A consumer camera brand wants a folding camera quadcopter with a two-axis gimbal. It will be sold ready to fly and made under contract. Its buyers are walkers and families. They want steady video from the air, carry the craft in a jacket or day bag, and don't want the paperwork that heavier craft bring.

It must unfold without tools, hold its place by satellite outdoors and by sight of the ground indoors, and send live video. It flies in dry weather from 0 to 40 °C and lands on short grass. The owner changes the battery and the memory card by hand.

The maker moulds small plastic goods and assembles them by hand. Broad walls under 0.9 mm do not fill reliably in its moulds. Its assemblers cannot hold sprung parts down while they close a housing.

| Need | Target or limit |
|---|---|
| Volume | 50,000 a year |
| Take-off mass | under 250 g (legal class) |
| Folded size, blades not counted | 165 x 95 x 65 mm |
| Flight on one charge | 18 min |
| Supply; average power in flight | 7.6 V; 45 W |
| Rotor speed | 14,000 rpm at most |
| Full thrust | at least twice the weight |
| Camera tilt | level to straight down |
| Roll correction | 35° each way |
| Sideways knock at an arm's end | 15 N, no damage |
| Charging; storage | micro USB B; micro SD |
| Factory cost | 85 US dollars |

**Design reasoning**

**What 250 grams leaves**

The mass limit rules everything, so I start with energy. Eighteen minutes at 45 W is 13.5 Wh. Two 1.9 Ah pouch cells in series give 7.6 V x 1.9 Ah = 14.4 Wh and weigh 2 x 34 = 68 g. Four small outrunners at about 8.5 g add 34 g. That leaves under 150 g for everything else.

Each rotor carries 62 g in hover and must lift at least 125 g at no more than 14,000 rpm. I choose rotors 119 mm across. I estimate 60 g at 9,100 rpm and 140 g at 14,000 rpm, with 0.012 N m. Rotors of 80 mm would fold smaller, but hover power rises roughly as diameter falls. About 40 W would become about 60 W, and the flight would last 13 minutes. Much larger ones don't fit either: the rear discs turn level with the hull and pass it by about 10 mm.

The motor gives 3.5 mN m an ampere, so full thrust takes 0.012 / 0.0035 = 3.4 A against its 4 A rating. It drives the rotor directly.

The hull is ABS. Its surface is roughly 25,000 mm², so each 0.1 mm of wall costs about 2.5 g. I go down to the 0.9 mm that the maker can fill on sides, roof and belly, and keep 1.1 mm for the chin, the lower hinge cheeks and the arms. Three ribs a side stand on the lower body and back the flanks where a hand grips. I still expect about 1 mm of give at 10 N.

**Arms that pack over each other**

Each motor sits 71.6 mm from its fold axis, and the axes on one side are only 64 mm apart. If all arms lay at one level, a folded motor cup, 18.6 mm across, would have to lie outside the other arm's lug, which reaches 38 mm from the centre. That makes the craft about 2 x (38 + 18.6) = 113 mm wide, against the 95 allowed. So I set the front hinges 27 mm above the rear ones. Folded, the rear rotors lie under the front hinges, with 0.7 mm over their blade screws. The price is an order of folding: rear arms first, because the front legs end up where those arms stood.

The motor is 3 mm off the arm's centre line, away from the hull. On the centre line, the folded front cup would run into the flank.

Separate front and rear arms would let the rear ones be lighter, but would need four arm moulds. The cost aim decides for one shape in two hands. Only the covers differ: the front ones carry legs, each with an aerial inside, and the rear ones are plain. Two feet under the tail complete the stance.

**A hinge that is whole by itself**

In flight, motor torque tries to turn the arm with at most 0.02 N m. A friction hinge could resist that, but would wear and wouldn't find its place. I use an acetal face cam, pressed by a coil spring against a nylon ring in the arm. The flank rises 1 mm over 13°, which is 0.88 mm of arc at the mean radius of 3.9 mm. Without friction, 17 N x 3.9 mm x 1 / 0.88 = 75 N mm, nearly four times what the motor gives. With friction I expect about 0.15 N m. At both ends of the 120° the cam rests 0.3 mm up its flank, so the arm is pressed against its stop and has no play.

A knock of 15 N at the motor is 15 x 71.6 = 1,070 N mm at the hinge. The stop lies within 8 mm of the axis and takes about 160 N, so a spar, a buttress and a thicker back carry that force to the arm's hub.

The spring could be trapped by the top shell, but then an assembler would hold down four springs while closing the hull. Instead, a headed pin of glass-filled nylon is drawn down by its own screw from below. Each hinge is finished before the roof goes on.

**Blades**

The blades are glass-filled nylon and swing freely. At 14,000 rpm one of about 0.8 g pulls outward with some 50 N. That acts about 2 mm above the M1.6 thread: 100 N mm on a root of 1.17 mm is about 640 MPa if the shoulder gave no support. So the shoulder screws are headed from boron steel and hardened. Preload, the thread's notch and fatigue aren't in that sum and must be worked out before release.

**Keeping the picture still**

The gimbal hangs in the nose and the battery slides in at the tail, so their weights work against each other about the rotors' centre. Roll comes first, then tilt. Geared servos would bring backlash into the picture, so both axes are direct drives of 0.002 N m. Even if the whole 18 g gimbal hung 5 mm off its axis, it would need 0.018 x 9.81 x 0.005 = 0.0009 N m.

Four hollow silicone balls carry it at about 0.45 N/mm each. That puts its bounce at √(1,800 / 0.018) / 2π = 50 Hz, against 152 Hz from the rotors in hover. Without damping an eighth of the shaking would get through; with the silicone's own I expect about a seventh.

**Power, leads and heat**

The pack runs in a tunnel with all leads outside it, so it can't chafe them. Two spring latches hold it, each hooked 0.8 mm behind its catch. Its halves are one moulding used twice, in flame-retardant PC-ABS. Four motors at full thrust draw about 14 A; the blade plug is rated at 20 A. The pack has its own protection and charger, with a micro USB socket in the tail.

The flight board lies over the battery, and the receiver with its compass sits in the nose, away from the supply leads. Those run side by side so that their fields cancel. Three leads per motor pass round each hinge's hub and out through a wide window in the root, so folding rolls their bend and doesn't pinch it. The 2.5 W video module presses through a soft pad on an anodised aluminium sheet taped to the fluted belly. A flow camera looks down behind it.

At 50,000 a year the plastic pieces made for the craft are moulded. Motors, camera, receiver, video module and cells are bought.

**Putting it together**

Belly parts go into the lower body first, then the four sprung hinges with their finished arms, then the bay floor. The chassis follows with its boards, and the motor leads are soldered in the open. The gimbal is lifted through the chin and its dampers pulled through. The nose fascia stands in place, the top shell closes over it, and six screws from below hold the shell. The blades follow, and the battery slides in last. For service, the arm covers pry off to reach the motor screws.

**Against the brief**

- Volume: moulding suits 50,000 a year; the hours of hand assembly must still be worked out.
- Mass: to be tested. The budget is 243 g and the leads add about 6 g, so only about 1 g is left. First articles must be weighed; if any is over, the rear arms must be lightened.
- Folded size: met, 145 x 86 x 58 mm within 165 x 95 x 65. Laid straight, the front blades still stand about 32 mm past the tail.
- Flight time: 14.4 Wh / 45 W = 19 min on paper, with little reserve; to be tested, as is the 45 W. Only 6% is spare for cold and age: the charge at 0 °C must be worked out, and cells that hold more at the same size and weight may be needed. The supply is 7.6 V: met.
- Rotor speed and thrust: 4 x 140 / 249 = 2.2 times the weight at 14,000 rpm; to be tested. The flight board must cap the speed: unloaded, the motors reach 2,750 x 7.6 = 20,900 rpm.
- Tilt: met, 20° up to 90° down. Roll: met, 40° each way. At the 45° stops the cheek caps have very little room in the chin opening, whose front edge must move forward.
- Knock of 15 N: to be tested.
- Landing on short grass: to be tested. The belly stands only 3 mm off the ground and the camera's cradle 6 mm, so grass will touch both. The rear blades turn 24 mm up and would strike anything taller. Longer legs and feet can't help: folded, both stand under the tail, the nose tips down onto the keel, and the camera clears the table by under 1 mm. So a folding landing mat with pegs, 700 mm across, is to be packed with the craft; it isn't in the model yet. The blade tips reach 2 x (115 + 59.5) = 349 mm across, which leaves about 175 mm each way for a landing off the middle. Before release the buyer must still say how high the grass may stand; if that is over 24 mm, or the test fails, the craft can use such grass only from the mat, which the buyer hasn't agreed to.
- Micro SD: met, in the video module. Micro USB B: its 8.4 x 3.6 mm window is there, the socket still to be drawn.
- By hand: met, an arm unfolds with 0.15 / 0.0716 = 2 N at the motor, a latch frees at 3.5 N, and the card has a snap door. Position hold and live video: to be tested in flight.
- Cost: not costed; it must be priced against the 85 US dollars before release. The shared arm shape, the repeated battery shell and latch, and the bought modules serve it; the landing mat adds to it.

One more weak spot stays open. Thick rib roots may leave slight sink marks on the arms' backs. If first mouldings show them, the roots must be thinned.

At its full 2.5 W the video module runs hot when the craft stands switched on in still air, by an estimated 47 K. At 40 °C that would be 87 °C beside the card and the belly, which the owner takes hold of, and could burn. So while the rotors rest, the flight board must have the module throttle its video to hold 0.8 W, a control still to be added: 47 x 0.8 / 2.5 = 15 K, or 55 °C on a day of 40 °C. The live picture on the ground may suffer, and stops if the module can't otherwise keep to 0.8 W. Use at 40 °C is to be tested, and before release belly and card must measure safe to touch there; if they don't, the limit goes lower.

design.py (build123d, millimetres) builds the pieces and their assembly, and ends with product, the parts list, where each made piece names the folder of its shop programs. Its other words: bodies: what moves as one, the first standing still; joins: how the copies of a body hold; joints: a tree, each at 0 in the pose drawn; after: joints that move first; holds_by: the pair that keeps a setting, or hand, or load; stops: copies that meet at the end of a range; followers: pushed along until they touch; springs: their two ends; cables: drawn only; order: each copy with the way it comes from, and how far; show: about six seconds of the product at work; comes_out: pulls right out; yearly: how many are made in a year; spec: the ratings, loads, sizes and flows of such a product; drives: what moves each axis; tools: tool points with their payload; balances: it walks, flies, swims or balances. Part 1 of 3:

FILE: design.py
"""Folding camera quadcopter with a two-axis gimbal. x is to the craft's left, y aft, z up."""

import math
from functools import cache

from build123d import *


# ---------------------------------------------------------------- mouldings and screws
WALL, THIN, SLIM = 1.1, 1.0, 0.9  # chin, lower cheeks and arms; upper cheeks, scoop, gimbal and battery; inner pieces
SKIN = 0.9  # the hull's sides, roof and belly: thin, for a take-off mass under 250 g
DRAFT, PIN_DRAFT, SHUT_OFF = 0.8, 0.75, 2.2
COVE, RIB_COVE = 0.5, 0.3  # inside corners between walls, and at the roots of ribs and bosses
PILOT, CLEAR, COUNTERBORE = 1.1, 1.6, 3.0  # for thread-forming screws 1.4
BOSS, SUNK_BOSS = 3.3, 5
SCREW_SEAT = 1.0  # plastic under a sunk head

# ---------------------------------------------------------------- hull
BELLY_Z, CHIN_Z = 3, 30  # undersides of the belly and of the nose
WAIST, TAIL_Y, TAIL_R = 24.3, 66.8, 20
HULL_SIDE = [(15.5, -76.7), (29.6, -64.1), (30.5, -37), (WAIST, -20.5), (WAIST, TAIL_Y, TAIL_R)]
NOSE, HULL_TOP, ROOF_BLEND = (0, -79.2, 80), 62, 1
CROWN = [(-82, 48.9, 90), (-63, 53.1, 78), (-44, 55.9, 78), (-25, 57, 88), (-6, 57.3, 105),
         (13, 57.2, 115), (32, 56.6, 125), (51, 54.9, 130), (70, 51.7, 130)]  # y, height, radius across
SPINE_HALF, SPINE_Y0, SPINE_Y1, SPINE_R, SPINE_RISE = 17.2, -53.4, 24.5, 15.5, 0.35
CHANNEL_HALF, CHANNEL_Y0, CHANNEL_Y1, RIDGE_HALF = 4.6, -45.3, 5.5, 1.3
GROOVE_W, GROOVE_DEEP = 1.8, 0.7
SCOOP_Y, SCOOP_ROWS, FIN_PITCH = 11.5, [(53.5, 16, 12), (58, 23, 26)], 7.3  # height, half width, half length
OUTLET_W, OUTLET_HALF = 1.1, 12.5  # air slits behind the spine
TAIL_LAMP_HALF, TAIL_LAMP_Y, TAIL_LAMP_Z = 6, 61.5, 49.5
TAIL_LAMP_ROOF = 53.2, 52.3  # the crown's height at its front and back
FASCIA_HALF, FASCIA_Z0, FASCIA_Z1, FASCIA_T = 27.4, 33, 46.7, 2.2
FASCIA_STOP_Y = FASCIA_T - 77.1
GRILLE_HALF, GRILLE_PITCH, GRILLE_GAP, GRILLE_DEEP = 14.6, 3.05, 1.5, 0.9
LAMP_X, LAMP_Y, LAMP_Z, POD, POD_EDGE, LENS_D = 21.9, -75.7, 39.5, 6.9, 0.8, 5.2
LED_Y, LED_PITCH, LENS_FLAT = LAMP_Y + 5.5, 2.54, LENS_D / 2 - 0.45
KEEL_HALF, KEEL_Y0, KEEL_Y1, BELLY_BLEND = 18.3, -17.3, -29.5, 0.8  # the box behind the camera, at the belly and at the chin
STEP_Y0, STEP_Y1 = -6, -19  # the flanks' front faces, likewise
WELL_HALF, WELL_Y0, WELL_Y1 = 17.7, -72, -36.5
FLUTE_COUNT, FLUTE_PITCH, FLUTE_W, FLUTE_DEEP, FLUTE_Y0, FLUTE_MARGIN = 8, 5.1, 3.4, 1.4, -0.7, 3
FLOOR_Z, FLUTE_VENT = BELLY_Z + FLUTE_DEEP + SKIN, 3.5
VENT_COUNT, VENT_PITCH, VENT_Z0, VENT_Z1 = 8, 4, 10, 25
PANEL_HALF, PANEL_Y, PANEL_W, PANEL_DEEP, KEY_RISE = 15, -8.8, 8.2, 1.2, 0.4
INDICATOR_XS, INDICATOR_D, MODE_KEY_X, MODE_KEY_D, POWER_KEY_X, POWER_KEY = (-10.2, -6), 1.5, 0.8, 4, 9.4, (9, 5.4)
FLOW_Y, FLOW_RING = 32.3, 8
DOOR_X0, DOOR_X1, DOOR_Y0, DOOR_Y1, NOTCH_Y0, NOTCH_Y1, NOTCH_DEEP = -19.6, -3.4, 4.5, 21.5, 9, 19, 3.5
DOOR_LEDGE, DOOR_LIP, STRAP_T, PEG_D, DOOR_PEGS = 0.7, 0.6, 0.7, 1.4, [(-14, 2.4), (-9, 2.4)]
FOOT_X, FOOT_Y0, FOOT_Y1 = 21.7, 42, 52
SHELL_SCREWS = [(23.9, -61.8), (20.5, -22.3)]
FLANK_RIB_YS, FLANK_RIB_X, FLANK_RIB_TOP, FLANK_RIB_LEAD = (-4, 5, 14), 20.7, 22, 0.8

# ---------------------------------------------------------------- hinges and arms; heights count from the lug's underside
PIVOT_X, PIVOT_Y, SWEEP, FOLD = 30.5, 32, 30, 120
LUG_OUT, LUG_HALF, LUG_FLARE, LUG_R, LUG_CHAMFER = 7.5, 7.9, 12.4, 2.5, 1.3
CHEEK_FLOOR, CHEEK_TOP, ROOT_Z0, ROOT_Z1, CHEEK_UNDER, LUG_TOP = 1.3, 6.3, 6.5, 14, 14.2, 17.8
FRONT_SEAM, REAR_SEAM = CHIN_Z + CHEEK_TOP, BELLY_Z + CHEEK_UNDER
LUG_SCREW = (-5.5, 7.4)  # in the rear lugs, from the pivot
JOURNAL_D, JOURNAL_TIP, JOURNAL_FLAT, JOURNAL_HEAD, JOURNAL_TOP, HINGE_BOSS, HUB_BORE = 3.4, 4, 1.3, 9, 16.4, 5.4, 3.75
CAM_D, CAM_BORE, CAM_SKIRT, CAM_SEAT, EAR_W, EAR_R = 9.8, 5.7, 2.2, 5.5, 1.4, 6.25
LOBE_H, LOBE_TIP, FLANK, RIDE = 1, 8, 13, 0.3  # height; half the tip, and a flank, in degrees; how far up the flank the cam rests
RING_D, RING_FLAT, RING_Z0, RING_Z1, RING_ANGLE, KEY_W, KEY_TOP = 10, 4.4, CHEEK_TOP + RIDE + LOBE_H, 8.4, FOLD / 2 - SWEEP, 2, 10.6
# The spring presses with 17 N, and 20 N on the lands. The cam holds the arm against either stop; about 0.15 N m frees it, and the motor turns it with 0.02 at most.
SPRING_D, SPRING_WIRE, SPRING_COILS, SPRING_FREE, SPRING_FITTED = 7.1, 0.7, 2, 8.2, CAM_SEAT - SLIM
STOP_POST, STOP_REACH, CHIN_RIB_X = (-1.5, 7, 6.5, 11), 8, 18.4
ARM_HALF, ARM_TOP, ROOT_R, HUB_R, ARM_BLEND, ARM_EDGE = 4.5, 15.3, 6.2, 3.6, 10, 0.9
MOTOR_AT, CUP_R, CUP_TOP, CUP_FLOOR = (71.5, 3), 9.3, 15.7, 12.3
WINDOW_ANGLE, WINDOW_SPAN, WINDOW_TOP = 193, 110, 12.7
COVER_START, BAR_X0, BAR_X1, BAR_TOP, TONGUE, SPAR_Y, SPAR_END = 10.8, 5.4, 6.6, ROOT_Z0 + 1.7, (-1.1, 0.55), 0.75, 20
BUTTRESS_END, BUTTRESS_CORES, ROOT_BACK_Z = 8.8, [(6.9, 2.5), (3.7, 3)], 12.4
LATTICE_X, LATTICE_PITCH, LATTICE_BAYS, LATTICE_Z = 26, 8, 4, 9.7
HOOKS, HOOK_W, BARB, CATCH_SLOPE = [(0, 7.1, 0), (90, 6.7, 1.7)], 3, 0.5, 35  # angle round the motor, radius, offset across
SPIGOT_R, SPIGOT_TOP, LEG_RIB_TOP = CUP_R - WALL - 0.05, 10.7, 7.8
LEG_ANGLE, LEG_EDGE, AERIAL_AT = 51, 0.8, 5.7
LEG_ROWS = [(5.5, 3.4, 8.9, 5.7), (-CHIN_Z, 3.7, 7.7, 3.7)]  # height, inner and outer radius, half width
HOLLOW_ROWS = [(ROOT_Z0 + RIB_COVE, 4.4, 7.05, 3.9), (-16.5, 4.65, 6.75, 2.7)]

# ---------------------------------------------------------------- motors and blades
BELL_D, BELL_Z0, MOTOR_H, MOTOR_BASE_H = 18.4, 3.7, 9.7, 2.6
STATOR_D, STATOR_H, SHAFT_D, BEARING_D, BEARING_H = 15, 3, 1.5, 4, 2
MOTOR_SCREW_R, MOTOR_SCREW_ANGLES, M16 = 4.5, (60, 180, 300), 1.6
BLADE_PIVOT, ROTOR_ANGLE, BLADE_SWING = 5.6, 48.6, (-132, 138)
BLADE_BOSS_D, BLADE_BOSS_H = 6.1, 4.2  # wall round the screw's head
BLADE_HEAD_D, BLADE_HEAD_H, SHOULDER_D, SHOULDER_H, BLADE_THREAD = 4.2, 1.0, 2.6, 3.3, 2.3
RUN_OUT, BELL_RELIEF = 0.35, 0.4  # the screw's thread ends short of its shoulder
BLADE_NOSE, BLADE_EDGE, CAMBER = 0.8, 0.3, 0.045  # length of the round nose; thickness of the trailing edge; share of the chord
BLADE_WALL, BLADE_TAPER = 0.9, 1  # the blade keeps a wall that fills until so near its trailing edge
BLADE_ROWS = [(7, 1.9, 1.9, 2.6, 1.7, 1.8), (11.5, 3.8, 4.5, 3.4, 1, 1.5), (17, 4.9, 6.4, 3.8, 0.5, 1.3), (23, 5.2, 7.7, 3.8, -0.5, 1.2),
              (29, 5.1, 8.2, 3.6, -0.8, 1.1), (35, 4.8, 8.1, 3.4, -0.4, 1.1), (41, 4.4, 7.5, 3.2, 0.1, 1.1), (47, 3.7, 6.3, 3, 0.7, 1.1),
              (53, 2.8, 4.7, 2.7, 1.2, 1), (59.5, 1.5, 2.7, 2.4, 1.7, 1)]  # radius; leading and trailing edge, across and high; thickness

# ---------------------------------------------------------------- gimbal; its sizes count from where the axes cross
GIMBAL_Y, GIMBAL_Z = -63.3, 15
BARREL_R, BARREL_HALF, BARREL_CONE, CRADLE_R, CRADLE_HALF = 8.6, 14.1, (2.2, 0.5), 8.7, 19.5
CRADLE_FRONT, CRADLE_SEAM, CRADLE_BACK = 9.8, 12.3, 24.3
SLOT_HALF, SLOT_Y0, SLOT_Y1, STEM_HALF = 15.5, 16.4, 21.3, 7
PRONG_X0, PRONG_X1, PRONG_LAND, STUB_D, STUB_TIP = 14.6, 17.5, 3, 4.4, 12.9
PLUG_SLOT_W, PLUG_SLOT_6, PLUG_SLOT_8 = 3.1, 7.4, 9.4  # slots that let JST SH plugs of six and eight ways through
CAMERA_BACK, GYRO_BOARD, GYRO_LEAD = 2.8, (-5, 5, -3.8, 3.8), -3.6
BEZEL_X, BEZEL_W, BEZEL_H, BEZEL_Y, CAMERA_X, CAMERA_D = -1, 19.8, 11.8, -11, -4.7, 7
SERVO_D, SERVO_H, SERVO_BASE_H, SERVO_BASE_R, SERVO_ROTOR_R, SERVO_KEY, M14 = 13, 6.6, 1.8, 4.2, 3.8, (4, 3), 1.4
STEM_Y, CAP_RIM = CRADLE_FRONT + THIN + 0.12 + SERVO_H, PRONG_X0 - 0.15
BARREL_SCREWS = [(5.5, -4), (5.5, 4)]
HANGER_Z, DAMPER_GAP, PLATE = 36.3, 4.5, 1.2
# Hollow balls of 30 Shore A give 0.45 N/mm each: the gimbal's 18 g bounce at 50 Hz, and a seventh of the rotors' shaking in hover (152 Hz) reaches it.
DAMPER_NECK, DAMPER_BALL, DAMPER_BULGE, DAMPER_HEAD, DAMPER_WALL, DAMPER_RIM = 5, 7, 3, 6.6, 0.5, 0.4
DAMPERS = [(x, y) for x in (-12.3, 12.3) for y in (-64, -42.5)]

# ---------------------------------------------------------------- battery; heights count from its middle
PACK_Z, PACK_HALF, PACK_DEEP, PACK_Y0, PACK_TAIL = 23.7, 18.3, 11, -7, 47.5
WING_HALF, WING_Y, WING_DEEP, WING_LEAD, NOSE_LEAD = 21.8, 29, 7.2, 4, (1.2, 2.4)
LATCH_HALF, LATCH_END = 6, 55.2
LATCH_PIVOT, LATCH_PIN, LATCH_HUB, LATCH_PRESS, HOOK_Y, HOOK_X, CATCH_X = (19.4, 34.6), 1.6, 2.4, 7, 45.4, 22.9, 22.1
# Each latch's spring holds it against the wing's wall with 1.3 N, and its hook 0.8 behind the catch; 3.5 N on the button frees it.
LATCH_SEAT_X, LATCH_PAD_X, LATCH_SPRING_Y, LATCH_SPRING = 18.2, 22.7, 52.1, (3, 0.3, 4, 5.7)  # outside, wire, coils, free length
PACK_PEG = (18.65, 56.5)
CELL, CELL_Y, TAB_X, TAB, TAB_SLOT = (34, 60, 9), -0.5, 11.5, (4, 3.4, 0.3), (4.6, 0.5)
SOCKET, BLADE_XS = (12, 5), (-4.9, -2.1, 0.7, 3.5)  # the contacts stand a quarter of a pitch off centre, so that the pack goes home one way up only

# ---------------------------------------------------------------- chassis, boards and modules
DECK_Z, BAY_Z, BAY_HALF, BAY_END = PACK_Z + PACK_DEEP + 0.3, PACK_Z - PACK_DEEP - 0.2, PACK_HALF + 0.1, 28.5
LIP_Y0, LIP_Y1, LIP_FLARE, LIP_GAP = 40, 46.5, 2.2, WING_DEEP + 0.4  # the lips guide the pack above and below its wings
PLATFORM_Z = HANGER_Z + PLATE + DAMPER_GAP
BULKHEAD_Y, PLUG_Y, PLUG_SCREW_X = PACK_Y0 - 0.4, -11.6, 9
BAY_POSTS, TAIL_POST = [(21.2, 0), (21.2, 21)], (0, 58.5)
PHASE_X, PHASE_YS, SUPPLY_PADS = 16.6, {-1: (1.6, 4.6, 7.6), 1: (26, 29, 32)}, [(-2.6, -3.2), (2.6, -3.2)]
FLIGHT_SOCKETS = {"right lamp": (-13.4, 14), "gps": (-4.8, 14), "gimbal": (5, 14), "left lamp": (13, 14), "keys": (-9.5, 19.8), "video": (0, 19.8), "flow": (9, 19.8)}
GIMBAL_SOCKETS = {"camera": (-10.5, -36.3), "roll": (0.6, -36.3), "tilt": (10.7, -36.3), "flight": (-5.5, -16.7), "video": (5.5, -16.7)}
BUTTON_LEAD, BUTTON_PITCH, SWITCH_H = (-5.5, -2.2), 1.5, 1.5
FLIGHT_Z, FLIGHT_T, FLIGHT_BOARD = 39, 0.8, (-19, 19, -6.5, 55)
FLIGHT_HOLES = [(side * x, y) for x, y in ((8, -4.3), (16.7, 20.8), (16.3, 52.4)) for side in (-1, 1)]
MODULE_Z, BOARD_T = 45.4, 0.8
GIMBAL_BOARD, GIMBAL_HOLES = (-17, 17, -39.5, -13.5), [(-14.3, -21), (14.3, -21)]
GPS_Y, PATCH_T = -54.5, 2  # its compass is in the nose, 40 from the battery's leads; the thin patch keeps the craft under 250 g
GPS_HOLES = [(-12, GPS_Y), (12, GPS_Y)]
BELLY_BOARD_Z = 8.8
BUTTON_BOARD, BUTTON_HOLES = (-15, 15, -14, 0.6), [(-12, -2), (12, -2)]
VIDEO_BOARD, VIDEO_HOLES = (-15, 15, 1.5, 26.5), [(12.3, 4.2), (12.3, 24.1), (-12.3, 24.1)]
FLOW_HOLES = [(-10.2, FLOW_Y), (10.2, FLOW_Y)]
BELLY_POSTS = [*BUTTON_HOLES, *VIDEO_HOLES, *FLOW_HOLES, TAIL_POST]
VIDEO_CAN, VIDEO_SOCKETS = (-2, 14, 6.5, 21.5), {"right aerial": (0.2, 4), "camera": (4.6, 4), "left aerial": (9, 4), "flight": (13, 11)}
SPREADER_T, VIDEO_PAD_T, LOW_SOCKET_H = 0.4, 1, 1.75
CARD_SOCKET = (-18.6, -4.1, 6.2, 19.8)  # micro SD, with a hinged lid
PACK_BOARD_Y, PACK_BOARD, CHARGER_Y, CHARGER_BOARD = -1.6, (-16.8, 16.8, -9.6, 9.6), 60.8, (-15, 15, -9.6, 9.6)
CHARGE_WIRE_XS, USB_WINDOW, CHARGE_LAMP_X = (10.6, 12.1, 13.6), (8.4, 3.6), 6.4  # the window takes a micro USB B socket


# ================================================================ ways of drawing
def tan(angle):
    return math.tan(math.radians(angle))


def polar(radius, angle, centre=(0, 0)):
    return centre[0] + radius * math.cos(math.radians(angle)), centre[1] + radius * math.sin(math.radians(angle))


def rect(x0, x1, y0, y1, radius=0):
    return [(x0, y0, radius), (x1, y0, radius), (x1, y1, radius), (x0, y1, radius)]


def symmetric(side):
    """The corners of one side, and those of the other."""
    return [*side, *((-x, *rest) for x, *rest in reversed(side) if x)]


def inset(corners, by):
    """Corners (x, y) or (x, y, radius) of the outline that lies so far inside the given one."""
    points = [Vector(c[0], c[1]) for c in corners]
    way = math.copysign(1, sum(a.cross(b).Z for a, b in zip(points, points[1:] + points[:1])))
    moved = []
    for k, corner in enumerate(corners):
        before, after = (points[k] - points[k - 1]).normalized(), (points[(k + 1) % len(points)] - points[k]).normalized()
        at = points[k] + Vector(0, 0, way).cross(before + after) * (by / (1 + before.dot(after)))
        radius = corner[2] if len(corner) > 2 else 0
        moved.append((at.X, at.Y, radius and max(radius - math.copysign(1, before.cross(after).Z * way) * by, 0.4)))
    return moved


def outline(corners):
    clockwise = sum(a[0] * b[1] - a[1] * b[0] for a, b in zip(corners, [*corners[1:], corners[0]])) < 0
    face = Face(Wire.make_polygon([c[:2] for c in corners[::-1 if clockwise else 1]]))
    for x, y, *radius in corners:
        if radius and radius[0]:
            face = face.fillet_2d(radius[0], [face.vertices().sort_by_distance((x, y, 0))[0]])
    return face


def oval(x, y, length, width):
    with BuildSketch() as sketch:
        with Locations((x, y)):
            SlotOverall(max(length, width), min(length, width), rotation=0 if length > width else 90)
    return sketch.face()


def laid(solid, start, end, along):
    """A solid that stands on z = 0, laid from start toward end along an axis. Across x it reads (y, z), across y (x, z)."""
    plane, way = {"x": (Plane.YZ, 1), "y": (Plane.XZ, -1), "z": (Plane.XY, 1)}[along]
    return (solid if (end - start) * way > 0 else solid.mirror(Plane.XY)).moved(Location(plane.offset(start * way)))


def prism(shape, start, end, draft=DRAFT, along="z"):
    """An outline drawn out from start, narrowing toward end."""
    face = shape if isinstance(shape, Face) else outline(shape)
    face, way = face if face.normal_at().Z > 0 else -face, Vector(0, 0, abs(end - start))
    return laid(Solid.extrude_taper(face, way, draft) if draft else Solid.extrude(face, way), start, end, along)


def rod(at, d, start, end, draft=0, along="z"):
    """A round of diameter d at start, narrowing toward end."""
    length = abs(end - start)
    solid = Solid.make_cone(d / 2, d / 2 - length * tan(draft), length) if draft else Solid.make_cylinder(d / 2, length)
    return laid(solid.moved(Pos(*at)), start, end, along)


def boss(at, d, tip, root, along="z"):
    """A round of diameter d at its tip, with draft toward its root."""
    return rod(at, d, tip, root, -PIN_DRAFT, along)


def pilot(at, mouth, end, along="z"):
    """A cored hole in which a screw forms its thread."""
    return rod(at, PILOT + 0.05, mouth, end, PIN_DRAFT, along)


def rib(corners, tip, root, along="z"):
    """An outline at its tip, with draft toward its root."""
    return prism(inset(corners, -abs(tip - root) * tan(PIN_DRAFT)), root, tip, PIN_DRAFT, along)


def block(x0, x1, y0, y1, z0, z1):
    return Solid.make_box(x1 - x0, y1 - y0, z1 - z0, Plane((x0, y0, z0)))


def sharp_edges(solid, inside=False):
    """A solid's sharp edges: those that stand out, or those of its inside corners."""
    sides, found = {}, ShapeList()
    for face in solid.faces():
        for edge in face.edges():
            sides.setdefault(edge, []).append((face, edge))
    for edge, meeting in sides.items():
        if len(meeting) == 2 and edge.length > 1e-3:
            (first, along), (second, _) = meeting
            turn = first.normal_at(edge @ 0.5).cross(second.normal_at(edge @ 0.5)).dot(along % 0.5)
            if (-turn if inside else turn) > 0.5:
                found.append(edge)
    return found


def coved(room, where, radius=COVE):
    """A room with those edges rounded whose middles lie where given: the piece that it is cut from gets fillets in its corners."""
    return room.fillet(radius, sharp_edges(room).filter_by(lambda edge: where(edge @ 0.5)))


def footed(solid, level):
    """A rib or boss with a fillet at its root, on a floor at that level."""
    box = solid.bounding_box()
    floor = prism(inset(rect(box.min.X, box.max.X, box.min.Y, box.max.Y), -2), level, level - box.size.Z, 0)
    whole = solid.fuse(floor).clean()
    return whole.fillet(RIB_COVE, sharp_edges(whole, inside=True).filter_by_position(Axis.Z, level - 0.01, level + 0.01)).cut(floor)


def both(*solids):
    """Features of the left side, and their mirror images."""
    return [*solids, *(solid.mirror(Plane.YZ) for solid in solids)]


def pairs(points):
    return [(side * x, y) for x, y in points for side in (1, -1)]


def turned(solid, angle, at=(0, 0)):
    return solid.moved(Pos(*at) * Rot(0, 0, angle))


# ================================================================ hull
HULL = symmetric([NOSE, *HULL_SIDE])
SEAM = [(-95, FRONT_SEAM), (-14.5, FRONT_SEAM, 3), (-4, REAR_SEAM, 9), (85, REAR_SEAM)]


@cache
def crown():
    sections = []
    for y, z, radius in CROWN:
        left, right = [(x, y, z - radius + math.sqrt(radius**2 - x**2)) for x in (-34, 34)]
        walls = Wire.make_polygon([right, (34, y, 5), (-34, y, 5), left], close=False)
        sections.append(Wire([Edge.make_three_point_arc(left, (0, y, z), right), *walls.edges()]))
    return Solid.make_loft(sections)


def under_roof(depth):
    return crown().moved(Pos(0, 0, -depth))


def upper_hull(wall=0.0):
    return prism(inset(HULL, wall), REAR_SEAM, HULL_TOP)


def at_lugs(solid, front=True, rear=True):
    """A feature drawn about the rear left pivot, at the lugs."""
    places = [solid.mirror(Plane.XZ).moved(Pos(PIVOT_X, -PIVOT_Y, CHIN_Z))] * front + [solid.moved(Pos(PIVOT_X, PIVOT_Y, BELLY_Z))] * rear
    return both(*places)


def lug_plan(wall=0.0):
    inner = -9.5 - wall / 2
    half = LUG_HALF + (LUG_OUT - inner) * tan(LUG_FLARE)
    return inset([(inner, -half), (LUG_OUT, -LUG_HALF, LUG_R), (LUG_OUT, LUG_HALF, LUG_R), (inner, half)], wall)


def cheek(wall, upper):
    """A lug's upper or lower half, or with a wall the room in it."""
    solid = prism(lug_plan(wall), CHEEK_TOP, LUG_TOP - wall) if upper else prism(lug_plan(wall), CHEEK_UNDER, wall * CHEEK_FLOOR / WALL)
    return solid.chamfer(LUG_CHAMFER - 0.55 * wall, None, solid.edges().group_by(Axis.Z)[-1 if upper else 0])


def arm_sweep():
    """What the arm passes through, from the open stop, which ends in a land, to the folded one."""
    side = polar(ARM_HALF, SWEEP + 90)
    end = polar(STOP_REACH, SWEEP, side)
    return [(-ARM_HALF, -16), (17, -16), (17, 16), (end[0], 16), end, (-ARM_HALF, side[1] - (ARM_HALF + side[0]) * tan(SWEEP))]


def spine_plan(grow=0.0, y0=SPINE_Y0):
    return symmetric([(SPINE_HALF + grow, y0), (SPINE_HALF + grow, SPINE_Y1 + grow, SPINE_R + grow)])


def spine_plate():
    return symmetric([(0, SPINE_Y1), (SPINE_HALF, SPINE_Y1, SPINE_R), (SPINE_HALF, SPINE_Y0), (CHANNEL_HALF, CHANNEL_Y0, 5),
                      (CHANNEL_HALF, CHANNEL_Y1, CHANNEL_HALF - 0.2)])[1:]


def scoop(wall=0.0):
    return Solid.make_loft([Wire.make_ellipse(half + wall / 2, length + wall / 2, Plane((0, SCOOP_Y, z - wall)))
                            for z, half, length in SCOOP_ROWS], ruled=True)


def top_room(wall):
    """The room under the top shell, which keeps its wall below the spine, the groove and the scoop."""
    core = prism(spine_plan(-0.3 - wall, SPINE_Y0 - 4), 45, 60, 0)
    pad = prism(spine_plan(GROOVE_W + wall, SPINE_Y0 - wall), 45, 60, 0).cut(core).cut(under_roof(GROOVE_DEEP + wall + 0.05))
    skin = wall + SKIN - THIN
    room = upper_hull(skin) & under_roof(skin)
    room = room.fillet(COVE, room.faces().sort_by(Axis.Z)[-1].edges()).cut(pad).cut(scoop(wall).cut(prism(spine_plan(-wall), 50, 60)))
    spine = prism(inset(spine_plate(), wall + 0.3), 50, 60, 0) & under_roof(skin - SPINE_RISE)
    spine = spine.fillet(COVE / 2, spine.faces().sort_by(Axis.Z)[-1].edges())
    return room.fuse(spine, *at_lugs(cheek(wall, upper=True)))


def fascia_plan(gap=0.0):
    """The fascia from the front: widest at the seam, for the draft of both shells."""
    return symmetric([(FASCIA_HALF + gap - (FRONT_SEAM - FASCIA_Z0) * tan(SHUT_OFF), FASCIA_Z0 - gap), (FASCIA_HALF + gap, FRONT_SEAM),
                      (FASCIA_HALF + gap - (FASCIA_Z1 - FRONT_SEAM) * tan(SHUT_OFF), FASCIA_Z1 + gap)])


def battery_mouth():
    """The opening at the tail, from the side."""
    low, high, y = PACK_Z - PACK_DEEP - 0.2, PACK_Z + PACK_DEEP + 0.3, PACK_TAIL - 0.9
    return prism([(y + (REAR_SEAM - low) * tan(SHUT_OFF), low), (90, low), (90, high), (y + (high - REAR_SEAM) * tan(SHUT_OFF), high), (y, REAR_SEAM)], -70, 70, 0, "x")


def below_seam():
    return prism([*SEAM, (85, -30), (-95, -30)], -70, 70, 0, "x")


def top_openings():
    """All that is open to the top shell's rim: the front hinge slots, the fascia's seat and the battery's mouth."""
    slot = prism(inset(arm_sweep(), -0.22), CHEEK_TOP - 0.5, CHEEK_UNDER, SHUT_OFF)
    return [*at_lugs(slot, rear=False), prism(fascia_plan(0.1), -90, -63, 0, "y"), battery_mouth()]


def air_outlets():
    """Slits between the scoop's fins: the air that enters at the vents and the gimbal's well leaves over the flight board."""
    band = prism(spine_plan(OUTLET_W), 50, 60, 0).cut(prism(spine_plan(), 50, 60, 0))
    return both(*(band & block(x0, x1, 0, 40, 50, 60) for x0, x1 in ((0.5, FIN_PITCH - 0.5), (FIN_PITCH + 0.5, OUTLET_HALF))))


def latch_catch():
    """A rib down the top shell's flank, with a fillet on the side that takes the hook."""
    flank = upper_hull(0.5).cut(upper_hull(SKIN)) & block(0, WAIST, HOOK_Y - 2, HOOK_Y + 1, REAR_SEAM, 58)
    catch = flank.fuse(rib(rect(CATCH_X, WAIST - 0.85, HOOK_Y + 0.3, PACK_TAIL - 0.6), REAR_SEAM, 58) & upper_hull(0.5)).clean()
    return catch.fillet(COVE, sharp_edges(catch, inside=True).sort_by(Axis.Y)[:1])


def make_top_shell():
    island = prism(spine_plan(-0.6, SPINE_Y0 - 4), 45, 60, 0)
    inside = under_roof(0.6)
    ends_spine = lambda edge: (edge @ 0.5).Y > CHANNEL_Y1 + 1 and abs((edge @ 0.5).X) < SPINE_HALF + 0.1
    with BuildPart() as shell:
        with BuildSketch(Plane.XY.offset(REAR_SEAM)):
            add(outline(HULL))
        extrude(amount=HULL_TOP - REAR_SEAM, taper=DRAFT)
        add(under_roof(0), mode=Mode.INTERSECT)
        fillet(shell.faces().sort_by(Axis.Z)[-1].edges(), ROOF_BLEND)
        # Groove round the spine, widening into a scoop behind it
        add(prism(spine_plan(GROOVE_W), 45, 60, 0).cut(island).cut(under_roof(GROOVE_DEEP)), mode=Mode.SUBTRACT)
        add(scoop().cut(island), mode=Mode.SUBTRACT)
        # Raised spine, its middle ridge, a fillet where it stands in the scoop, and the scoop's fins
        add([prism(shape, 50, 60, 0) & under_roof(-SPINE_RISE) for shape in
             (spine_plate(), oval(0, (CHANNEL_Y0 + CHANNEL_Y1 - 3) / 2, 2 * RIDGE_HALF, CHANNEL_Y1 - 3 - CHANNEL_Y0))])
        fillet(sharp_edges(shell.part, inside=True).filter_by(ends_spine), SKIN / 2)
        add([block(x - 0.5, x + 0.5, SPINE_Y1 - 4, SPINE_Y1 + 10, 52, 60) & under_roof(0.3) for x in (-FIN_PITCH, 0, FIN_PITCH)])
        add(at_lugs(cheek(0, upper=True)))
        add([top_room(THIN), *air_outlets()], mode=Mode.SUBTRACT)
        # Catches for the battery's latches, and posts behind the front arms' stops
        add([*both(latch_catch() & inside),
             *at_lugs(rib(rect(*STOP_POST), ROOT_Z0, LUG_TOP) & cheek(0.5, upper=True), rear=False)])
        add([below_seam(), *top_openings()], mode=Mode.SUBTRACT)
        # Ribbed sockets for the hinge pins, screw bosses, and stops behind the fascia
        roof, socket = LUG_TOP - WALL + 0.3, ROOT_Z1 + SLIM + 0.1
        add([*at_lugs(boss((0, 0), HINGE_BOSS, socket, roof)),
             *at_lugs(block(-0.45, 0.45, -8.8, 8.8, socket, roof)), *at_lugs(block(0, LUG_OUT - 0.8, -0.45, 0.45, socket, roof)),
             *at_lugs(boss(LUG_SCREW, BOSS, CHEEK_TOP, roof), front=False),
             *[boss(at, BOSS, PLATFORM_Z + PLATE, 58) & inside for at in pairs(SHELL_SCREWS)],
             *both(block(7.5, 8.5, FASCIA_STOP_Y, -72.5, FASCIA_Z1 - 0.3, 55) & inside)])
        add([*at_lugs(rod((0, 0), JOURNAL_D + 0.15, socket, JOURNAL_TOP + 0.2, PIN_DRAFT)), *at_lugs(pilot(LUG_SCREW, CHEEK_TOP, CHEEK_TOP + 5), front=False),
             *[pilot(at, PLATFORM_Z + PLATE, PLATFORM_Z + PLATE + 4.5) for at in pairs(SHELL_SCREWS)]], mode=Mode.SUBTRACT)
        # The tail lamp's window
        add(rib(rect(-TAIL_LAMP_HALF, TAIL_LAMP_HALF, TAIL_LAMP_Y, TAIL_Y + 5), TAIL_LAMP_Z, HULL_TOP), mode=Mode.SUBTRACT)
    return shell.part


def lower_hull(wall=0.0):
    """The lower body's outside, or with a wall the room in it. Its rim meets the top shell flush at both heights of the seam."""
    flush, skin = (FRONT_SEAM - REAR_SEAM) * tan(DRAFT), wall * SKIN / WALL
    corners = symmetric([NOSE, *HULL_SIDE[:-1], (WAIST, -3), HULL_SIDE[-1]])
    plan = [a if a[1] < -10 else b for a, b in zip(inset(corners, flush + skin), inset(corners, skin - flush))]
    floor, chin = BELLY_Z + wall * (FLOOR_Z - BELLY_Z) / WALL, CHIN_Z + wall

    def profile(y0, y1, front, radius):
        slope = (y1 - y0) / (CHIN_Z - BELLY_Z)
        y = lambda z: y0 + slope * (z - BELLY_Z) + skin * math.hypot(1, slope)
        return prism([(y(floor), floor, max(radius - wall, 0)), (80, floor), (80, 40), (front or y(chin), 40), *([(front, chin)] if front else []), (y(chin), chin)], -40, 40, 0, "x")

    keel = rib(rect(skin - KEEL_HALF, KEEL_HALF - skin, -40, 5), floor, CHIN_Z + 3) & profile(KEEL_Y0, KEEL_Y1, None, 1.8)
    body = prism(plan, FRONT_SEAM, floor)
    if not wall:
        keel = keel.fillet(BELLY_BLEND, keel.edges().filter_by_position(Axis.Z, floor + 5, CHIN_Z - 5).filter_by_position(Axis.Y, KEEL_Y1, KEEL_Y0))
        body = body.fillet(BELLY_BLEND, body.edges().group_by(Axis.Z)[0])
    body = (body & profile(STEP_Y0, STEP_Y1, -90, 0.4)).fuse(keel).clean()
    if wall == WALL:
        body = coved(body, lambda at: at.Z < chin + 0.1)
    return body.fuse(*at_lugs(cheek(wall, upper=False)))


def bottom_openings():
    """All that is open to the lower body's rim: the rear hinge slots, the fascia's seat and the battery's mouth."""
    slot = prism(inset(arm_sweep(), -(CHEEK_UNDER + 0.5 - ROOT_Z0) * tan(SHUT_OFF)), CHEEK_UNDER + 0.5, CHEEK_TOP, SHUT_OFF)
    return [*at_lugs(slot, front=False), prism(fascia_plan(0.1), -90, -63, 0, "y"), battery_mouth()]


def flutes(vents=False):
    """The belly's flutes, or the vents through the floor at their rear ends."""
    shapes = []
    for k in range(FLUTE_COUNT):
        x = (k - (FLUTE_COUNT - 1) / 2) * FLUTE_PITCH
        left, right = ((edge, TAIL_Y - TAIL_R + math.sqrt((TAIL_R - FLUTE_MARGIN) ** 2 - max(abs(edge) - WAIST + TAIL_R, 0) ** 2), 0.8) for edge in (x - FLUTE_W / 2, x + FLUTE_W / 2))
        start = min(left[1], right[1]) - FLUTE_VENT if vents else FLUTE_Y0
        shapes.append(prism([(left[0], start, 0.8), (right[0], start, 0.8), right, left], BELLY_Z - 1, FLOOR_Z + 0.01 if vents else BELLY_Z + FLUTE_DEEP, 0))
    return shapes


def slope_vent(x, width, y0, y1, z0, z1):
    """A slot in one of the sloping front faces, as its inner and its outer half; each widens from where they meet aslant."""
    slope, reach, flare = (y1 - y0) / (CHIN_Z - BELLY_Z), 1.6, 3
    low, high = Vector(x, y0 + slope * (z0 - BELLY_Z), z0), Vector(x, y0 + slope * (z1 - BELLY_Z) + SKIN * math.hypot(1, slope), z1)
    place = Location(Plane(origin=low, x_dir=(1, 0, 0), z_dir=Vector(1, 0, 0).cross(high - low)))
    mouth = inset(rect(-width / 2, width / 2, 0, (high - low).length, width / 2 - 0.05), -reach * tan(flare))
    return [prism(mouth, way * reach, 0, flare).moved(place) for way in (-1, 1)]


VENTS = [*(((k - (VENT_COUNT - 1) / 2) * VENT_PITCH, 1, KEEL_Y0, KEEL_Y1, VENT_Z0, VENT_Z1) for k in range(VENT_COUNT)),
         *((x, 1.8, STEP_Y0, STEP_Y1, VENT_Z0 - 0.5, VENT_Z1 + 1.5) for x in (-21.3, 21.3))]
CARD_NOTCH = rect(-WAIST - 2, DOOR_X0 - WALL, NOTCH_Y0, NOTCH_Y1)


def sunk_hole(at, outside, top):
    """A counterbore from below, and the screw's way through the seat."""
    return rod(at, COUNTERBORE, top - SCREW_SEAT, outside - 0.5, -PIN_DRAFT).fuse(rod(at, CLEAR, outside, top + 1))


def flow_ring():
    top = BELLY_Z + FLUTE_DEEP
    return [rod((0, FLOW_Y), 2 * FLOW_RING, top, FLOOR_Z + 1).cut(rod((0, FLOW_Y), 2 * FLOW_RING - 2.2, 0, 9)), rod((0, FLOW_Y), 6, top, FLOOR_Z + 1)]


def door_opening():
    """It is open to the finger notch beside it."""
    return block(DOOR_X0, DOOR_X1, DOOR_Y0, DOOR_Y1, 0, FLOOR_Z).fuse(block(DOOR_X0 - 2 * WALL, DOOR_X0, NOTCH_Y0, NOTCH_Y1, 0, FLOOR_Z))


def journal(top, grow=0.0):
    """The hinge pin's shank; a flat keeps it from turning with its screw."""
    flat = rib(rect(JOURNAL_FLAT + grow, JOURNAL_D, -JOURNAL_D, JOURNAL_D), CHEEK_TOP + LOBE_H + 0.1, JOURNAL_TIP - 1)
    return boss((0, 0), JOURNAL_D + 2 * grow, JOURNAL_TIP, top).cut(flat)


def flank_rib(y):
    """It stands on the lower body's wall and reaches up behind the top shell's flank, which slides on over its lead-in."""
    back = lambda z: WAIST - SKIN - 0.1 - (z - REAR_SEAM) * tan(DRAFT)
    root, lead_in = FLOOR_Z - 0.5, FLANK_RIB_TOP - 2 * FLANK_RIB_LEAD
    side = [(0, root), (back(root), root), (back(lead_in), lead_in), (back(lead_in) - FLANK_RIB_LEAD, FLANK_RIB_TOP), (0, FLANK_RIB_TOP)]
    whole = rib(rect(FLANK_RIB_X, WAIST - 0.85, y - SLIM / 2, y + SLIM / 2), FLANK_RIB_TOP, root)
    return whole & below_seam().fuse(prism(side, y - 2, y + 2, 0, "y"))

def make_lower_body():
    inside, bay = lower_hull(0.5), BAY_Z - SLIM
    foot = prism([(FOOT_Y0 + 1.5, 0), (FOOT_Y1 - 1.5, 0), (FOOT_Y1, BELLY_Z + 0.5), (FOOT_Y0, BELLY_Z + 0.5)], 0, WAIST, 0, "x")
    with BuildPart() as body:
        add(lower_hull())
        add(lower_hull(WALL).cut(rib(inset(CARD_NOTCH, -WALL), BELLY_Z + NOTCH_DEEP + WALL, 0)), mode=Mode.SUBTRACT)
        add(at_lugs(rib(rect(*STOP_POST), ROOT_Z1, 0.6) & cheek(0.5, upper=False), front=False))  # posts behind the rear arms' stops
        add(below_seam(), mode=Mode.INTERSECT)
        add(bottom_openings(), mode=Mode.SUBTRACT)
        add(both(rib(rect(FOOT_X - 1.4, FOOT_X + 1.4, FOOT_Y0 - 1, FOOT_Y1 + 1), 0, BELLY_Z + 1) & foot))
        # Seats for the springs, hinge bosses, and the ribs that guide each cam
        add(at_lugs(rod((0, 0), SPRING_D + 0.6, SLIM, CHEEK_FLOOR)), mode=Mode.SUBTRACT)
        add([*at_lugs(boss((0, 0), HINGE_BOSS, CHEEK_TOP + LOBE_H, 0.6)), *at_lugs(boss(LUG_SCREW, SUNK_BOSS, CHEEK_TOP, 0.6) & cheek(0.5, upper=False), front=False),
             *[solid for x in (-1, 1) for y in (-1, 1) for solid in
               at_lugs(rib(rect(x * (EAR_W / 2 + 0.2), x * (EAR_W / 2 + 0.2 + WALL), y * (CAM_D / 2 + 0.3), y * 10), CHEEK_TOP - 0.1, 0) & cheek(0.5, upper=False))]])
        # Ribs that tie the front lugs to the keel, and the shell's bosses, with fillets where they stand on the chin
        ribs = [rib(plan, FRONT_SEAM - 1, REAR_SEAM - 2) for plan in (
            rect(CHIN_RIB_X, CHIN_RIB_X + THIN, -58, -13), *(rect(CHIN_RIB_X + 0.5, PIVOT_X - 1.5, y - THIN / 2, y + THIN / 2) for y in (-PIVOT_Y - 7, 7 - PIVOT_Y)))]
        chin = block(WELL_HALF, PIVOT_X, WELL_Y0, STEP_Y1, CHIN_Z, PLATFORM_Z)
        add(both(*(solid & inside for solid in ribs), footed(ribs[0].fuse(*ribs[1:]), CHIN_Z + WALL) & chin & inside))
        add([footed(boss(at, SUNK_BOSS, PLATFORM_Z, CHIN_Z), CHIN_Z + WALL) for at in pairs(SHELL_SCREWS)])
        # Posts, and stops behind the fascia
        add([*[footed(boss(at, BOSS, BELLY_BOARD_Z, BELLY_Z), FLOOR_Z) for at in BELLY_POSTS],
             *both(*[footed(boss((x, y), BOSS, bay, BELLY_Z).fuse(rib(rect(x, WAIST - 0.85, y - 1.2, y + 1.2), bay, BELLY_Z)), FLOOR_Z) for x, y in BAY_POSTS],
                   block(7.5, 8.5, FASCIA_STOP_Y - 0.1, -72.5, CHIN_Z + 0.5, CHIN_Z + 4), block(7.5, 8.5, BUTTON_BOARD[2] - 1, BUTTON_BOARD[2] + 0.8, FLOOR_Z - 0.5, BELLY_BOARD_Z) & inside)])
        # Pads that carry the bay's rear posts down to the lugs' deeper floors, so that the core draws
        add(both(*(rib(rect(x, WAIST - 0.3, y, y + BOSS / 2 + 0.5), FLOOR_Z, BELLY_Z + 1) for x, y in BAY_POSTS[1:])))
        # Ribs that back the top shell's flanks where the hand grips them
        add(both(*(flank_rib(y) for y in FLANK_RIB_YS)))
        # Ledges on which the card door shuts, and pegs for its strap
        add([*[block(*sorted((x - way * THIN, x + way * DOOR_LEDGE)), CARD_SOCKET[2], CARD_SOCKET[3], FLOOR_Z - 0.5, FLOOR_Z + SLIM) for x, way in ((DOOR_X0, 1), (DOOR_X1, -1))],
             *[boss(at, PEG_D, BELLY_BOARD_Z - 0.2, FLOOR_Z - 0.5) for at in DOOR_PEGS]])
        # Fluted belly, key panel, flow camera's window, card door and vents
        add([*flutes(), prism(rect(-PANEL_HALF, PANEL_HALF, PANEL_Y - PANEL_W / 2, PANEL_Y + PANEL_W / 2, 1), BELLY_Z - 1, BELLY_Z + PANEL_DEEP, 0),
             rib(CARD_NOTCH, BELLY_Z + NOTCH_DEEP, BELLY_Z - 1), *[half for vent in VENTS for half in slope_vent(*vent)]], mode=Mode.SUBTRACT)
        add([*flutes(vents=True), *flow_ring(), rod((0, FLOW_Y), 3.2, 0, FLOOR_Z), door_opening(),
             *[rod((x, PANEL_Y), INDICATOR_D, 0, 7) for x in INDICATOR_XS], rod((MODE_KEY_X, PANEL_Y), MODE_KEY_D + 0.4, 0, 7),
             prism(oval(POWER_KEY_X, PANEL_Y, POWER_KEY[0] + 0.4, POWER_KEY[1] + 0.4), 0, 7, 0)], mode=Mode.SUBTRACT)
        # Gimbal well, and the stepped opening beside it
        add([prism(rect(-WELL_HALF, WELL_HALF, WELL_Y0, WELL_Y1, 3), CHIN_Z - 1, CHIN_Z + 2, 0),
             prism([(-24.2, -57), (-21.1, -57), (-21.1, -45), (-22.9, -45), (-22.9, -51), (-24.2, -51)], CHIN_Z - 1, CHIN_Z + 2, 0)], mode=Mode.SUBTRACT)
        # Screw holes, and the hinge pins' sockets
        add([*at_lugs(sunk_hole((0, 0), 0, JOURNAL_TIP).fuse(journal(ROOT_Z1, 0.03))),
             *at_lugs(sunk_hole(LUG_SCREW, 0, CHEEK_TOP), front=False), *[sunk_hole(at, CHIN_Z, PLATFORM_Z) for at in pairs(SHELL_SCREWS)],
             *[pilot(at, bay, bay - 3.7) for at in pairs(BAY_POSTS)], *[pilot(at, BELLY_BOARD_Z, BELLY_BOARD_Z - 3.7) for at in BELLY_POSTS]], mode=Mode.SUBTRACT)
    return body.part


def make_nose_fascia():
    skin = lambda depth: upper_hull().cut(upper_hull(depth))
    flange = upper_hull(SKIN + 0.1).cut(upper_hull(FASCIA_T))
    half, lamps = POD / 2, pairs([(LAMP_X, LAMP_Z)])
    pod = Solid.make_loft([outline(corners).outer_wire().moved(Location(Plane.XZ.offset(-y))) for y, corners in (
        (LAMP_Y, rect(LAMP_X - half, LAMP_X + half, LAMP_Z - half, LAMP_Z + half, POD_EDGE)), (-65.5, rect(15.5, FASCIA_HALF - 0.4, 34, 45.2, POD_EDGE)))], ruled=True)
    with BuildPart() as fascia:
        add(skin(FASCIA_T) & prism(fascia_plan(0.05), -63.6, -90, PIN_DRAFT, "y"))
        add([solid.cut(upper_hull(1.5)) for solid in both(pod)])
        # Flanges behind both shells
        add([flange & block(-24, 24, -90, -60, CHIN_Z + WALL + 0.1, FASCIA_Z0 + 1), flange & block(-11, 11, -90, -60, FASCIA_Z1 - 1, FASCIA_Z1 + 1.3)])
        grooves = [(FASCIA_Z0 + k * GRILLE_PITCH - 0.1 * (k == 0), FASCIA_Z0 + k * GRILLE_PITCH + GRILLE_GAP + 0.1 * (k == 4)) for k in range(5)]
        add([skin(GRILLE_DEEP) & block(-GRILLE_HALF, GRILLE_HALF, -90, -60, *heights) for heights in grooves], mode=Mode.SUBTRACT)
        for at in lamps:  # lens seat, reflector, lamp seat
            add([rod(at, LENS_D + 0.15, LAMP_Y - 1, LAMP_Y + THIN, 0, "y"), rod(at, LENS_D - 0.7, LAMP_Y + THIN, LAMP_Y + 2.8, 22, "y"),
                 rod(at, 3.15, LED_Y, LAMP_Y + 2, -DRAFT, "y"), rod(at, 4.2, LED_Y, -62, -DRAFT, "y")], mode=Mode.SUBTRACT)
    return fascia.part


def make_lamp_lens():
    with BuildPart() as lens:
        with BuildSketch(Plane.XZ):
            with BuildLine():
                Polyline((0, THIN + 0.5), (0, 0), (LENS_D / 2, 0), (LENS_D / 2, THIN), (1.7, THIN))
                TangentArc((0, THIN + 0.5), (1.7, THIN), tangent=(1, 0))
            make_face()
        revolve(axis=Axis.Z)
        add(block(LENS_FLAT, LENS_D, -LENS_D, LENS_D, 0, 2 * THIN), mode=Mode.SUBTRACT)  # room for the gate's vestige
    return lens.part


def make_tail_lens():
    front, back, half = TAIL_LAMP_Y + 0.1, TAIL_Y - (TAIL_LAMP_Z - REAR_SEAM) * tan(DRAFT), TAIL_LAMP_HALF - 0.1
    high, low = TAIL_LAMP_ROOF
    with BuildPart() as lens:
        with BuildSketch(Plane.YZ):
            add(outline([(front, high - 1.3), (back - WALL, low - WALL), (back - WALL, TAIL_LAMP_Z), (back, TAIL_LAMP_Z), (back, low, 0.3), (front, high)]))
        extrude(amount=half, both=True)
    return lens.part


def make_card_door():
    x0, x1, y0, y1 = DOOR_X0 + 0.1, DOOR_X1 - 0.1, DOOR_Y0 + 0.7, DOOR_Y1 - 0.1
    (first, peg_y), (last, _) = DOOR_PEGS
    with BuildPart() as door:
        with BuildSketch(Plane.XY.offset(BELLY_Z)):
            add(outline(rect(x0, x1, y0, y1)))
        extrude(amount=FLOOR_Z - BELLY_Z)
        add(flutes(), mode=Mode.SUBTRACT)
        with BuildSketch(Plane.XY.offset(FLOOR_Z)):  # tab for a fingernail, in the notch
            add(outline(rect(x0 - 2.8, x0 + 1.2, NOTCH_Y0 + 1, NOTCH_Y1 - 1, 1)))
        extrude(amount=-WALL)
        with BuildSketch(Plane.XY.offset(FLOOR_Z)):  # strap on which it swings and hangs
            add(outline(rect(first - 3, last + 3, peg_y - 1.8, y0 + 1, 0.5)))
            with Locations(*DOOR_PEGS):
                Circle(PEG_D / 2 + 0.05, mode=Mode.SUBTRACT)
        extrude(amount=STRAP_T)
        # Lip that catches behind the belly all along the rear edge
        lip = [(y1 - 1.2, FLOOR_Z), (DOOR_Y1 + DOOR_LIP, FLOOR_Z), (DOOR_Y1 + DOOR_LIP, FLOOR_Z + 0.3), (y1 - 0.2, FLOOR_Z + 1.1), (y1 - 1.2, FLOOR_Z + 1.1)]
        add(prism(lip, x0 + 0.4, x1 - 0.4, 0, "x"))
    return door.part


def make_keypad():
    panel, switch = BELLY_Z + PANEL_DEEP, BELLY_BOARD_Z - SWITCH_H - 0.2
    with BuildPart() as keypad:
        with BuildSketch(Plane.XY.offset(FLOOR_Z)):
            with Locations((6.2, PANEL_Y)):
                RectangleRounded(19.6, 8.2, 1)
        extrude(amount=0.6)
        with BuildSketch(Plane.XY.offset(FLOOR_Z)):
            with Locations((MODE_KEY_X, PANEL_Y)):
                Circle(MODE_KEY_D / 2)
        extrude(amount=panel - KEY_RISE - FLOOR_Z)
        with BuildSketch(Plane.XY.offset(FLOOR_Z)):  # the power key lies sunk in its window
            with Locations((POWER_KEY_X, PANEL_Y)):
                SlotOverall(*POWER_KEY)
        extrude(amount=panel + KEY_RISE - FLOOR_Z)
        fillet(keypad.edges().filter_by_position(Axis.Z, BELLY_Z, panel + KEY_RISE + 0.1).filter_by(Plane.XY), 0.3)
        # Pips on the switches, and pillars on which the board holds it down
        add([*[rod((x, PANEL_Y), 1.8, FLOOR_Z, switch) for x in (MODE_KEY_X, POWER_KEY_X)],
             *[rod((x, PANEL_Y + y), 1.4, FLOOR_Z, BELLY_BOARD_Z) for x in (-2.7, 14.1) for y in (-3.2, 3.2)]])
    return keypad.part


def make_light_guide():
    with BuildPart() as guide:
        with BuildSketch(Plane.XY.offset(FLOOR_Z)):
            with Locations((sum(INDICATOR_XS) / 2, PANEL_Y)):
                SlotCenterToCenter(INDICATOR_XS[1] - INDICATOR_XS[0], 3.4)
        extrude(amount=WALL)
        with BuildSketch(Plane.XY.offset(FLOOR_Z)):
            with Locations(*[(x, PANEL_Y) for x in INDICATOR_XS]):
                Circle(INDICATOR_D / 2 - 0.1)
        extrude(amount=BELLY_Z + PANEL_DEEP + 0.2 - FLOOR_Z)
    return guide.part


DECK_WINDOWS = rect(-14, 14, -1, 23, 3), rect(-14, 14, 26, 50.5, 3)
FLOOR_WINDOWS = rect(-15.5, -2.5, 12, 55, 3), rect(2.5, 15.5, 20, 55, 3)
PLATFORM_WINDOWS = rect(-7.5, 7.5, -64, -34, 3), rect(-10, 10, -30.5, -12.4, 2)
BULKHEAD = [(BULKHEAD_Y - 1.3, PACK_Z - 5), (BULKHEAD_Y - 0.2, PACK_Z - 5), (BULKHEAD_Y, DECK_Z), (BULKHEAD_Y, DECK_Z + WALL),
            (BULKHEAD_Y - 0.3, PLATFORM_Z + PLATE), (BULKHEAD_Y - 1.6, PLATFORM_Z + PLATE)]
LEADS_GAP = rect(-6.7, 6.7, -14, BULKHEAD_Y - 1.8, 1)
BAY_SIDE = [(BULKHEAD_Y, DECK_Z), (BULKHEAD_Y + 1.2, BAY_Z), (BAY_END - 1, BAY_Z), (BAY_END, PACK_Z + LIP_GAP), (LIP_Y1 - 0.2, PACK_Z + LIP_GAP), (LIP_Y1, DECK_Z)]


def bay_edge(grow=0.0):
    """A side of the battery's bay, which flares at its mouth."""
    return [(BAY_HALF + grow, LIP_Y0), (BAY_HALF + grow + LIP_FLARE, LIP_Y1)]


def bay_room(grow=0.0):
    return rib(symmetric([(BAY_HALF + grow, BULKHEAD_Y - 1), *bay_edge(grow), (BAY_HALF + grow + LIP_FLARE, LIP_Y1 + 1)]), DECK_Z, BAY_Z)


def bay_ears(z, thickness):
    return both(*(prism([(BAY_HALF + 0.7, y - 2.2), (x + 1.7, y - 1.7, 1.2), (x + 1.7, y + 1.7, 1.2), (BAY_HALF + 0.7, y + 2.2)], z, z + thickness, 0).cut(rod((x, y), CLEAR, z, z + thickness))
                  for x, y in BAY_POSTS))


def make_chassis():
    (x0, y0), (x1, y1) = SHELL_SCREWS
    platform = symmetric([(16, -68.5, 2), (18.5, y0 - 2.3), (x0 + 2.3, y0 - 2.3, 2), (x0 + 2.3, y0 + 2.3, 2), (16.5, y0 + 7, 3), (16.5, y1 - 5, 3),
                          (x1 + 2.2, y1 - 2.2, 1.9), (x1 + 2.2, y1 + 2.2, 1.9), (14, y1 + 5, 3), (14, BULKHEAD_Y - 0.3)])
    top, deck = PLATFORM_Z + PLATE, DECK_Z + WALL
    with BuildPart() as chassis:
        with BuildSketch(Plane.XY.offset(PLATFORM_Z)):  # platform for the gimbal, with windows for air and leads
            add(outline(platform))
            add([outline(window) for window in (*PLATFORM_WINDOWS, LEADS_GAP)], mode=Mode.SUBTRACT)
            with Locations(*DAMPERS):
                Circle(DAMPER_NECK / 2, mode=Mode.SUBTRACT)
            with Locations(*pairs(SHELL_SCREWS)):
                Circle(CLEAR / 2, mode=Mode.SUBTRACT)
        extrude(amount=PLATE)
        with BuildSketch(Plane.XY.offset(DECK_Z)):  # deck over the battery
            add(outline(symmetric([(BAY_HALF + THIN, BULKHEAD_Y), *bay_edge(THIN), (BAY_HALF, FLIGHT_BOARD[3] - 0.5, 2)])))
            add([outline(window) for window in DECK_WINDOWS], mode=Mode.SUBTRACT)
        extrude(amount=WALL)
        # Walls that guide the pack, part it from the leads and stiffen the deck to about 500 Hz, twice the rotors' top speed; they run on as lips over its wings
        add([bay_room(THIN).cut(bay_room()) & prism(BAY_SIDE, -30, 30, 0, "x"), *bay_ears(BAY_Z, WALL)])
        # Bulkhead with two columns for the battery's plug
        add([prism(BULKHEAD, -15, 15, 0, "x") & prism(rect(-13.8, 13.8, -20, 0), top, 10, PIN_DRAFT),
             *both(prism(rect(PLUG_SCREW_X - 1.9, PLUG_SCREW_X + 1.9, PLUG_Y - 0.2, BULKHEAD_Y - 0.7), PLATFORM_Z, PACK_Z - 5, PIN_DRAFT))])
        add([*both(rib(rect(15.9, 15.9 + THIN, FLIGHT_HOLES[2][1], FLIGHT_HOLES[4][1]), FLIGHT_Z - 1.3, deck)), *[boss(at, BOSS, FLIGHT_Z, deck) for at in FLIGHT_HOLES],
             *[boss(at, BOSS, MODULE_Z, top) for at in GIMBAL_HOLES + GPS_HOLES]])
        add([*[pilot(at, FLIGHT_Z, DECK_Z) for at in FLIGHT_HOLES], *[pilot(at, MODULE_Z, PLATFORM_Z) for at in GIMBAL_HOLES + GPS_HOLES], *plug_holes()], mode=Mode.SUBTRACT)
    return chassis.part


def make_bay_floor():
    """The pack slides on it; the belly's boards and leads lie under it."""
    under, half = BAY_Z - SLIM, BAY_HALF + 1.3
    with BuildPart() as floor:
        with BuildSketch(Plane.XY.offset(under)):
            add(outline(symmetric([(half, BULKHEAD_Y + 1.4), *bay_edge(1.3), (half + LIP_FLARE, TAIL_Y)])))
            add(outline(inset(symmetric([(WAIST, -20), HULL_SIDE[-1]]), WALL + 0.3)), mode=Mode.INTERSECT)
            add([outline(window) for window in FLOOR_WINDOWS], mode=Mode.SUBTRACT)  # they lighten it where no lead runs
        extrude(amount=SLIM)
        add(bay_ears(under, SLIM))
        # Lips that guide the pack under its wings
        add(both(prism([(BAY_HALF, BAY_END - 0.4), *bay_edge(), *bay_edge(THIN)[::-1], (BAY_HALF + THIN, BAY_END - 0.4)], BAY_Z, PACK_Z - LIP_GAP)))
        # Cup that sinks the tail screw's head
        add(boss(TAIL_POST, SUNK_BOSS, BELLY_BOARD_Z, under))
        add([rod(TAIL_POST, COUNTERBORE + 0.2, BELLY_BOARD_Z + SLIM, BAY_Z, -PIN_DRAFT), rod(TAIL_POST, CLEAR, BELLY_BOARD_Z, BAY_Z)], mode=Mode.SUBTRACT)
    return floor.part


def plug_holes():
    return [block(-SOCKET[0] / 2 - 0.15, SOCKET[0] / 2 + 0.15, PLUG_Y - 2, BULKHEAD_Y + 1, PACK_Z - SOCKET[1] / 2 - 0.15, PACK_Z + SOCKET[1] / 2 + 0.15),
            *[rod(at, PILOT, PLUG_Y - 2, BULKHEAD_Y + 1, 0, "y") for at in pairs([(PLUG_SCREW_X, PACK_Z)])]]


# ================================================================ arms and hinges
@cache
def arm_plan(wall=0.0, root=True):
    with BuildSketch() as plan:
        with Locations((MOTOR_AT[0] / 2, 0)):
            Rectangle(MOTOR_AT[0], 2 * (ARM_HALF - wall))
        with Locations(MOTOR_AT):
            Circle(CUP_R - wall)
        fillet(plan.vertices().filter_by_position(Axis.X, MOTOR_AT[0] - CUP_R - 1, MOTOR_AT[0] - 1), ARM_BLEND + wall)
        if root:
            Circle(ROOT_R - wall)
    return plan.face()


def relief_edge(wall):
    return [(16 + wall, -9), (7.6 + wall, 9)]


def root_relief(wall=0.0):
    """The step in the arm's back that passes under the upper cheek."""
    return prism([(-10, -9), *relief_edge(wall), (-10, 9)], ROOT_Z1 - wall, 20, 0)


def arm_room(wall):
    well = rod(MOTOR_AT, 2 * (CUP_R - WALL + wall) - 0.3, CUP_FLOOR - wall, 20, -DRAFT)
    return prism(arm_plan(wall), ROOT_Z0, ARM_TOP - wall).cut(root_relief(wall), well)


def arm_hollow():
    """The arm's room, less its hub and ribs; the bays between them have fillets all round."""
    # A spar, a cored buttress and a thicker back carry the stop's force, 160 N for 15 N at the motor, to the hub.
    # The spar runs on as diagonal ribs, which keep the open channel from twisting; the leads run under them.
    middle, reach = SPAR_Y + SLIM / 2, ARM_HALF - WALL + 0.2
    spar = [(2.5, middle), (SPAR_END - 0.5, middle)]
    diagonals = [(LATTICE_X + k * LATTICE_PITCH, (-1) ** k * reach) for k in range(LATTICE_BAYS + 1)]
    diagonals[-1] = diagonals[-1][0] + LATTICE_PITCH / 4, 1.5 * reach  # on into the wall, where it curves away
    left, right = ([*((x, y + side * SLIM / 2) for x, y in spar), *((x, y + side * 0.6) for x, y in diagonals)] for side in (1, -1))
    web = rib([*right, *left[::-1]], ROOT_Z0, ARM_TOP).cut(block(SPAR_END, MOTOR_AT[0], -9, 9, 0, LATTICE_Z))
    room = arm_room(WALL).cut(web, boss((0, 0), 2 * HUB_R, RING_Z1, ROOT_Z1), prism([(-1, -9), *relief_edge(WALL), (-1, 9)], ROOT_BACK_Z, ROOT_Z1, 0),
                              *(rib(rect(*sizes), ROOT_Z0, ARM_TOP) for sizes in ((2.6, BUTTRESS_END, SPAR_Y + 0.5, ROOT_R), (-SLIM / 2, SLIM / 2, 3, ROOT_R))))
    channel = block(-10, 90, -20, 20, 0, LATTICE_Z)
    return (room & channel).fuse(*(coved(bay, lambda at: at.Z > LATTICE_Z + 0.1 and at.X > 0.2) for bay in room.cut(channel).solids())).clean()
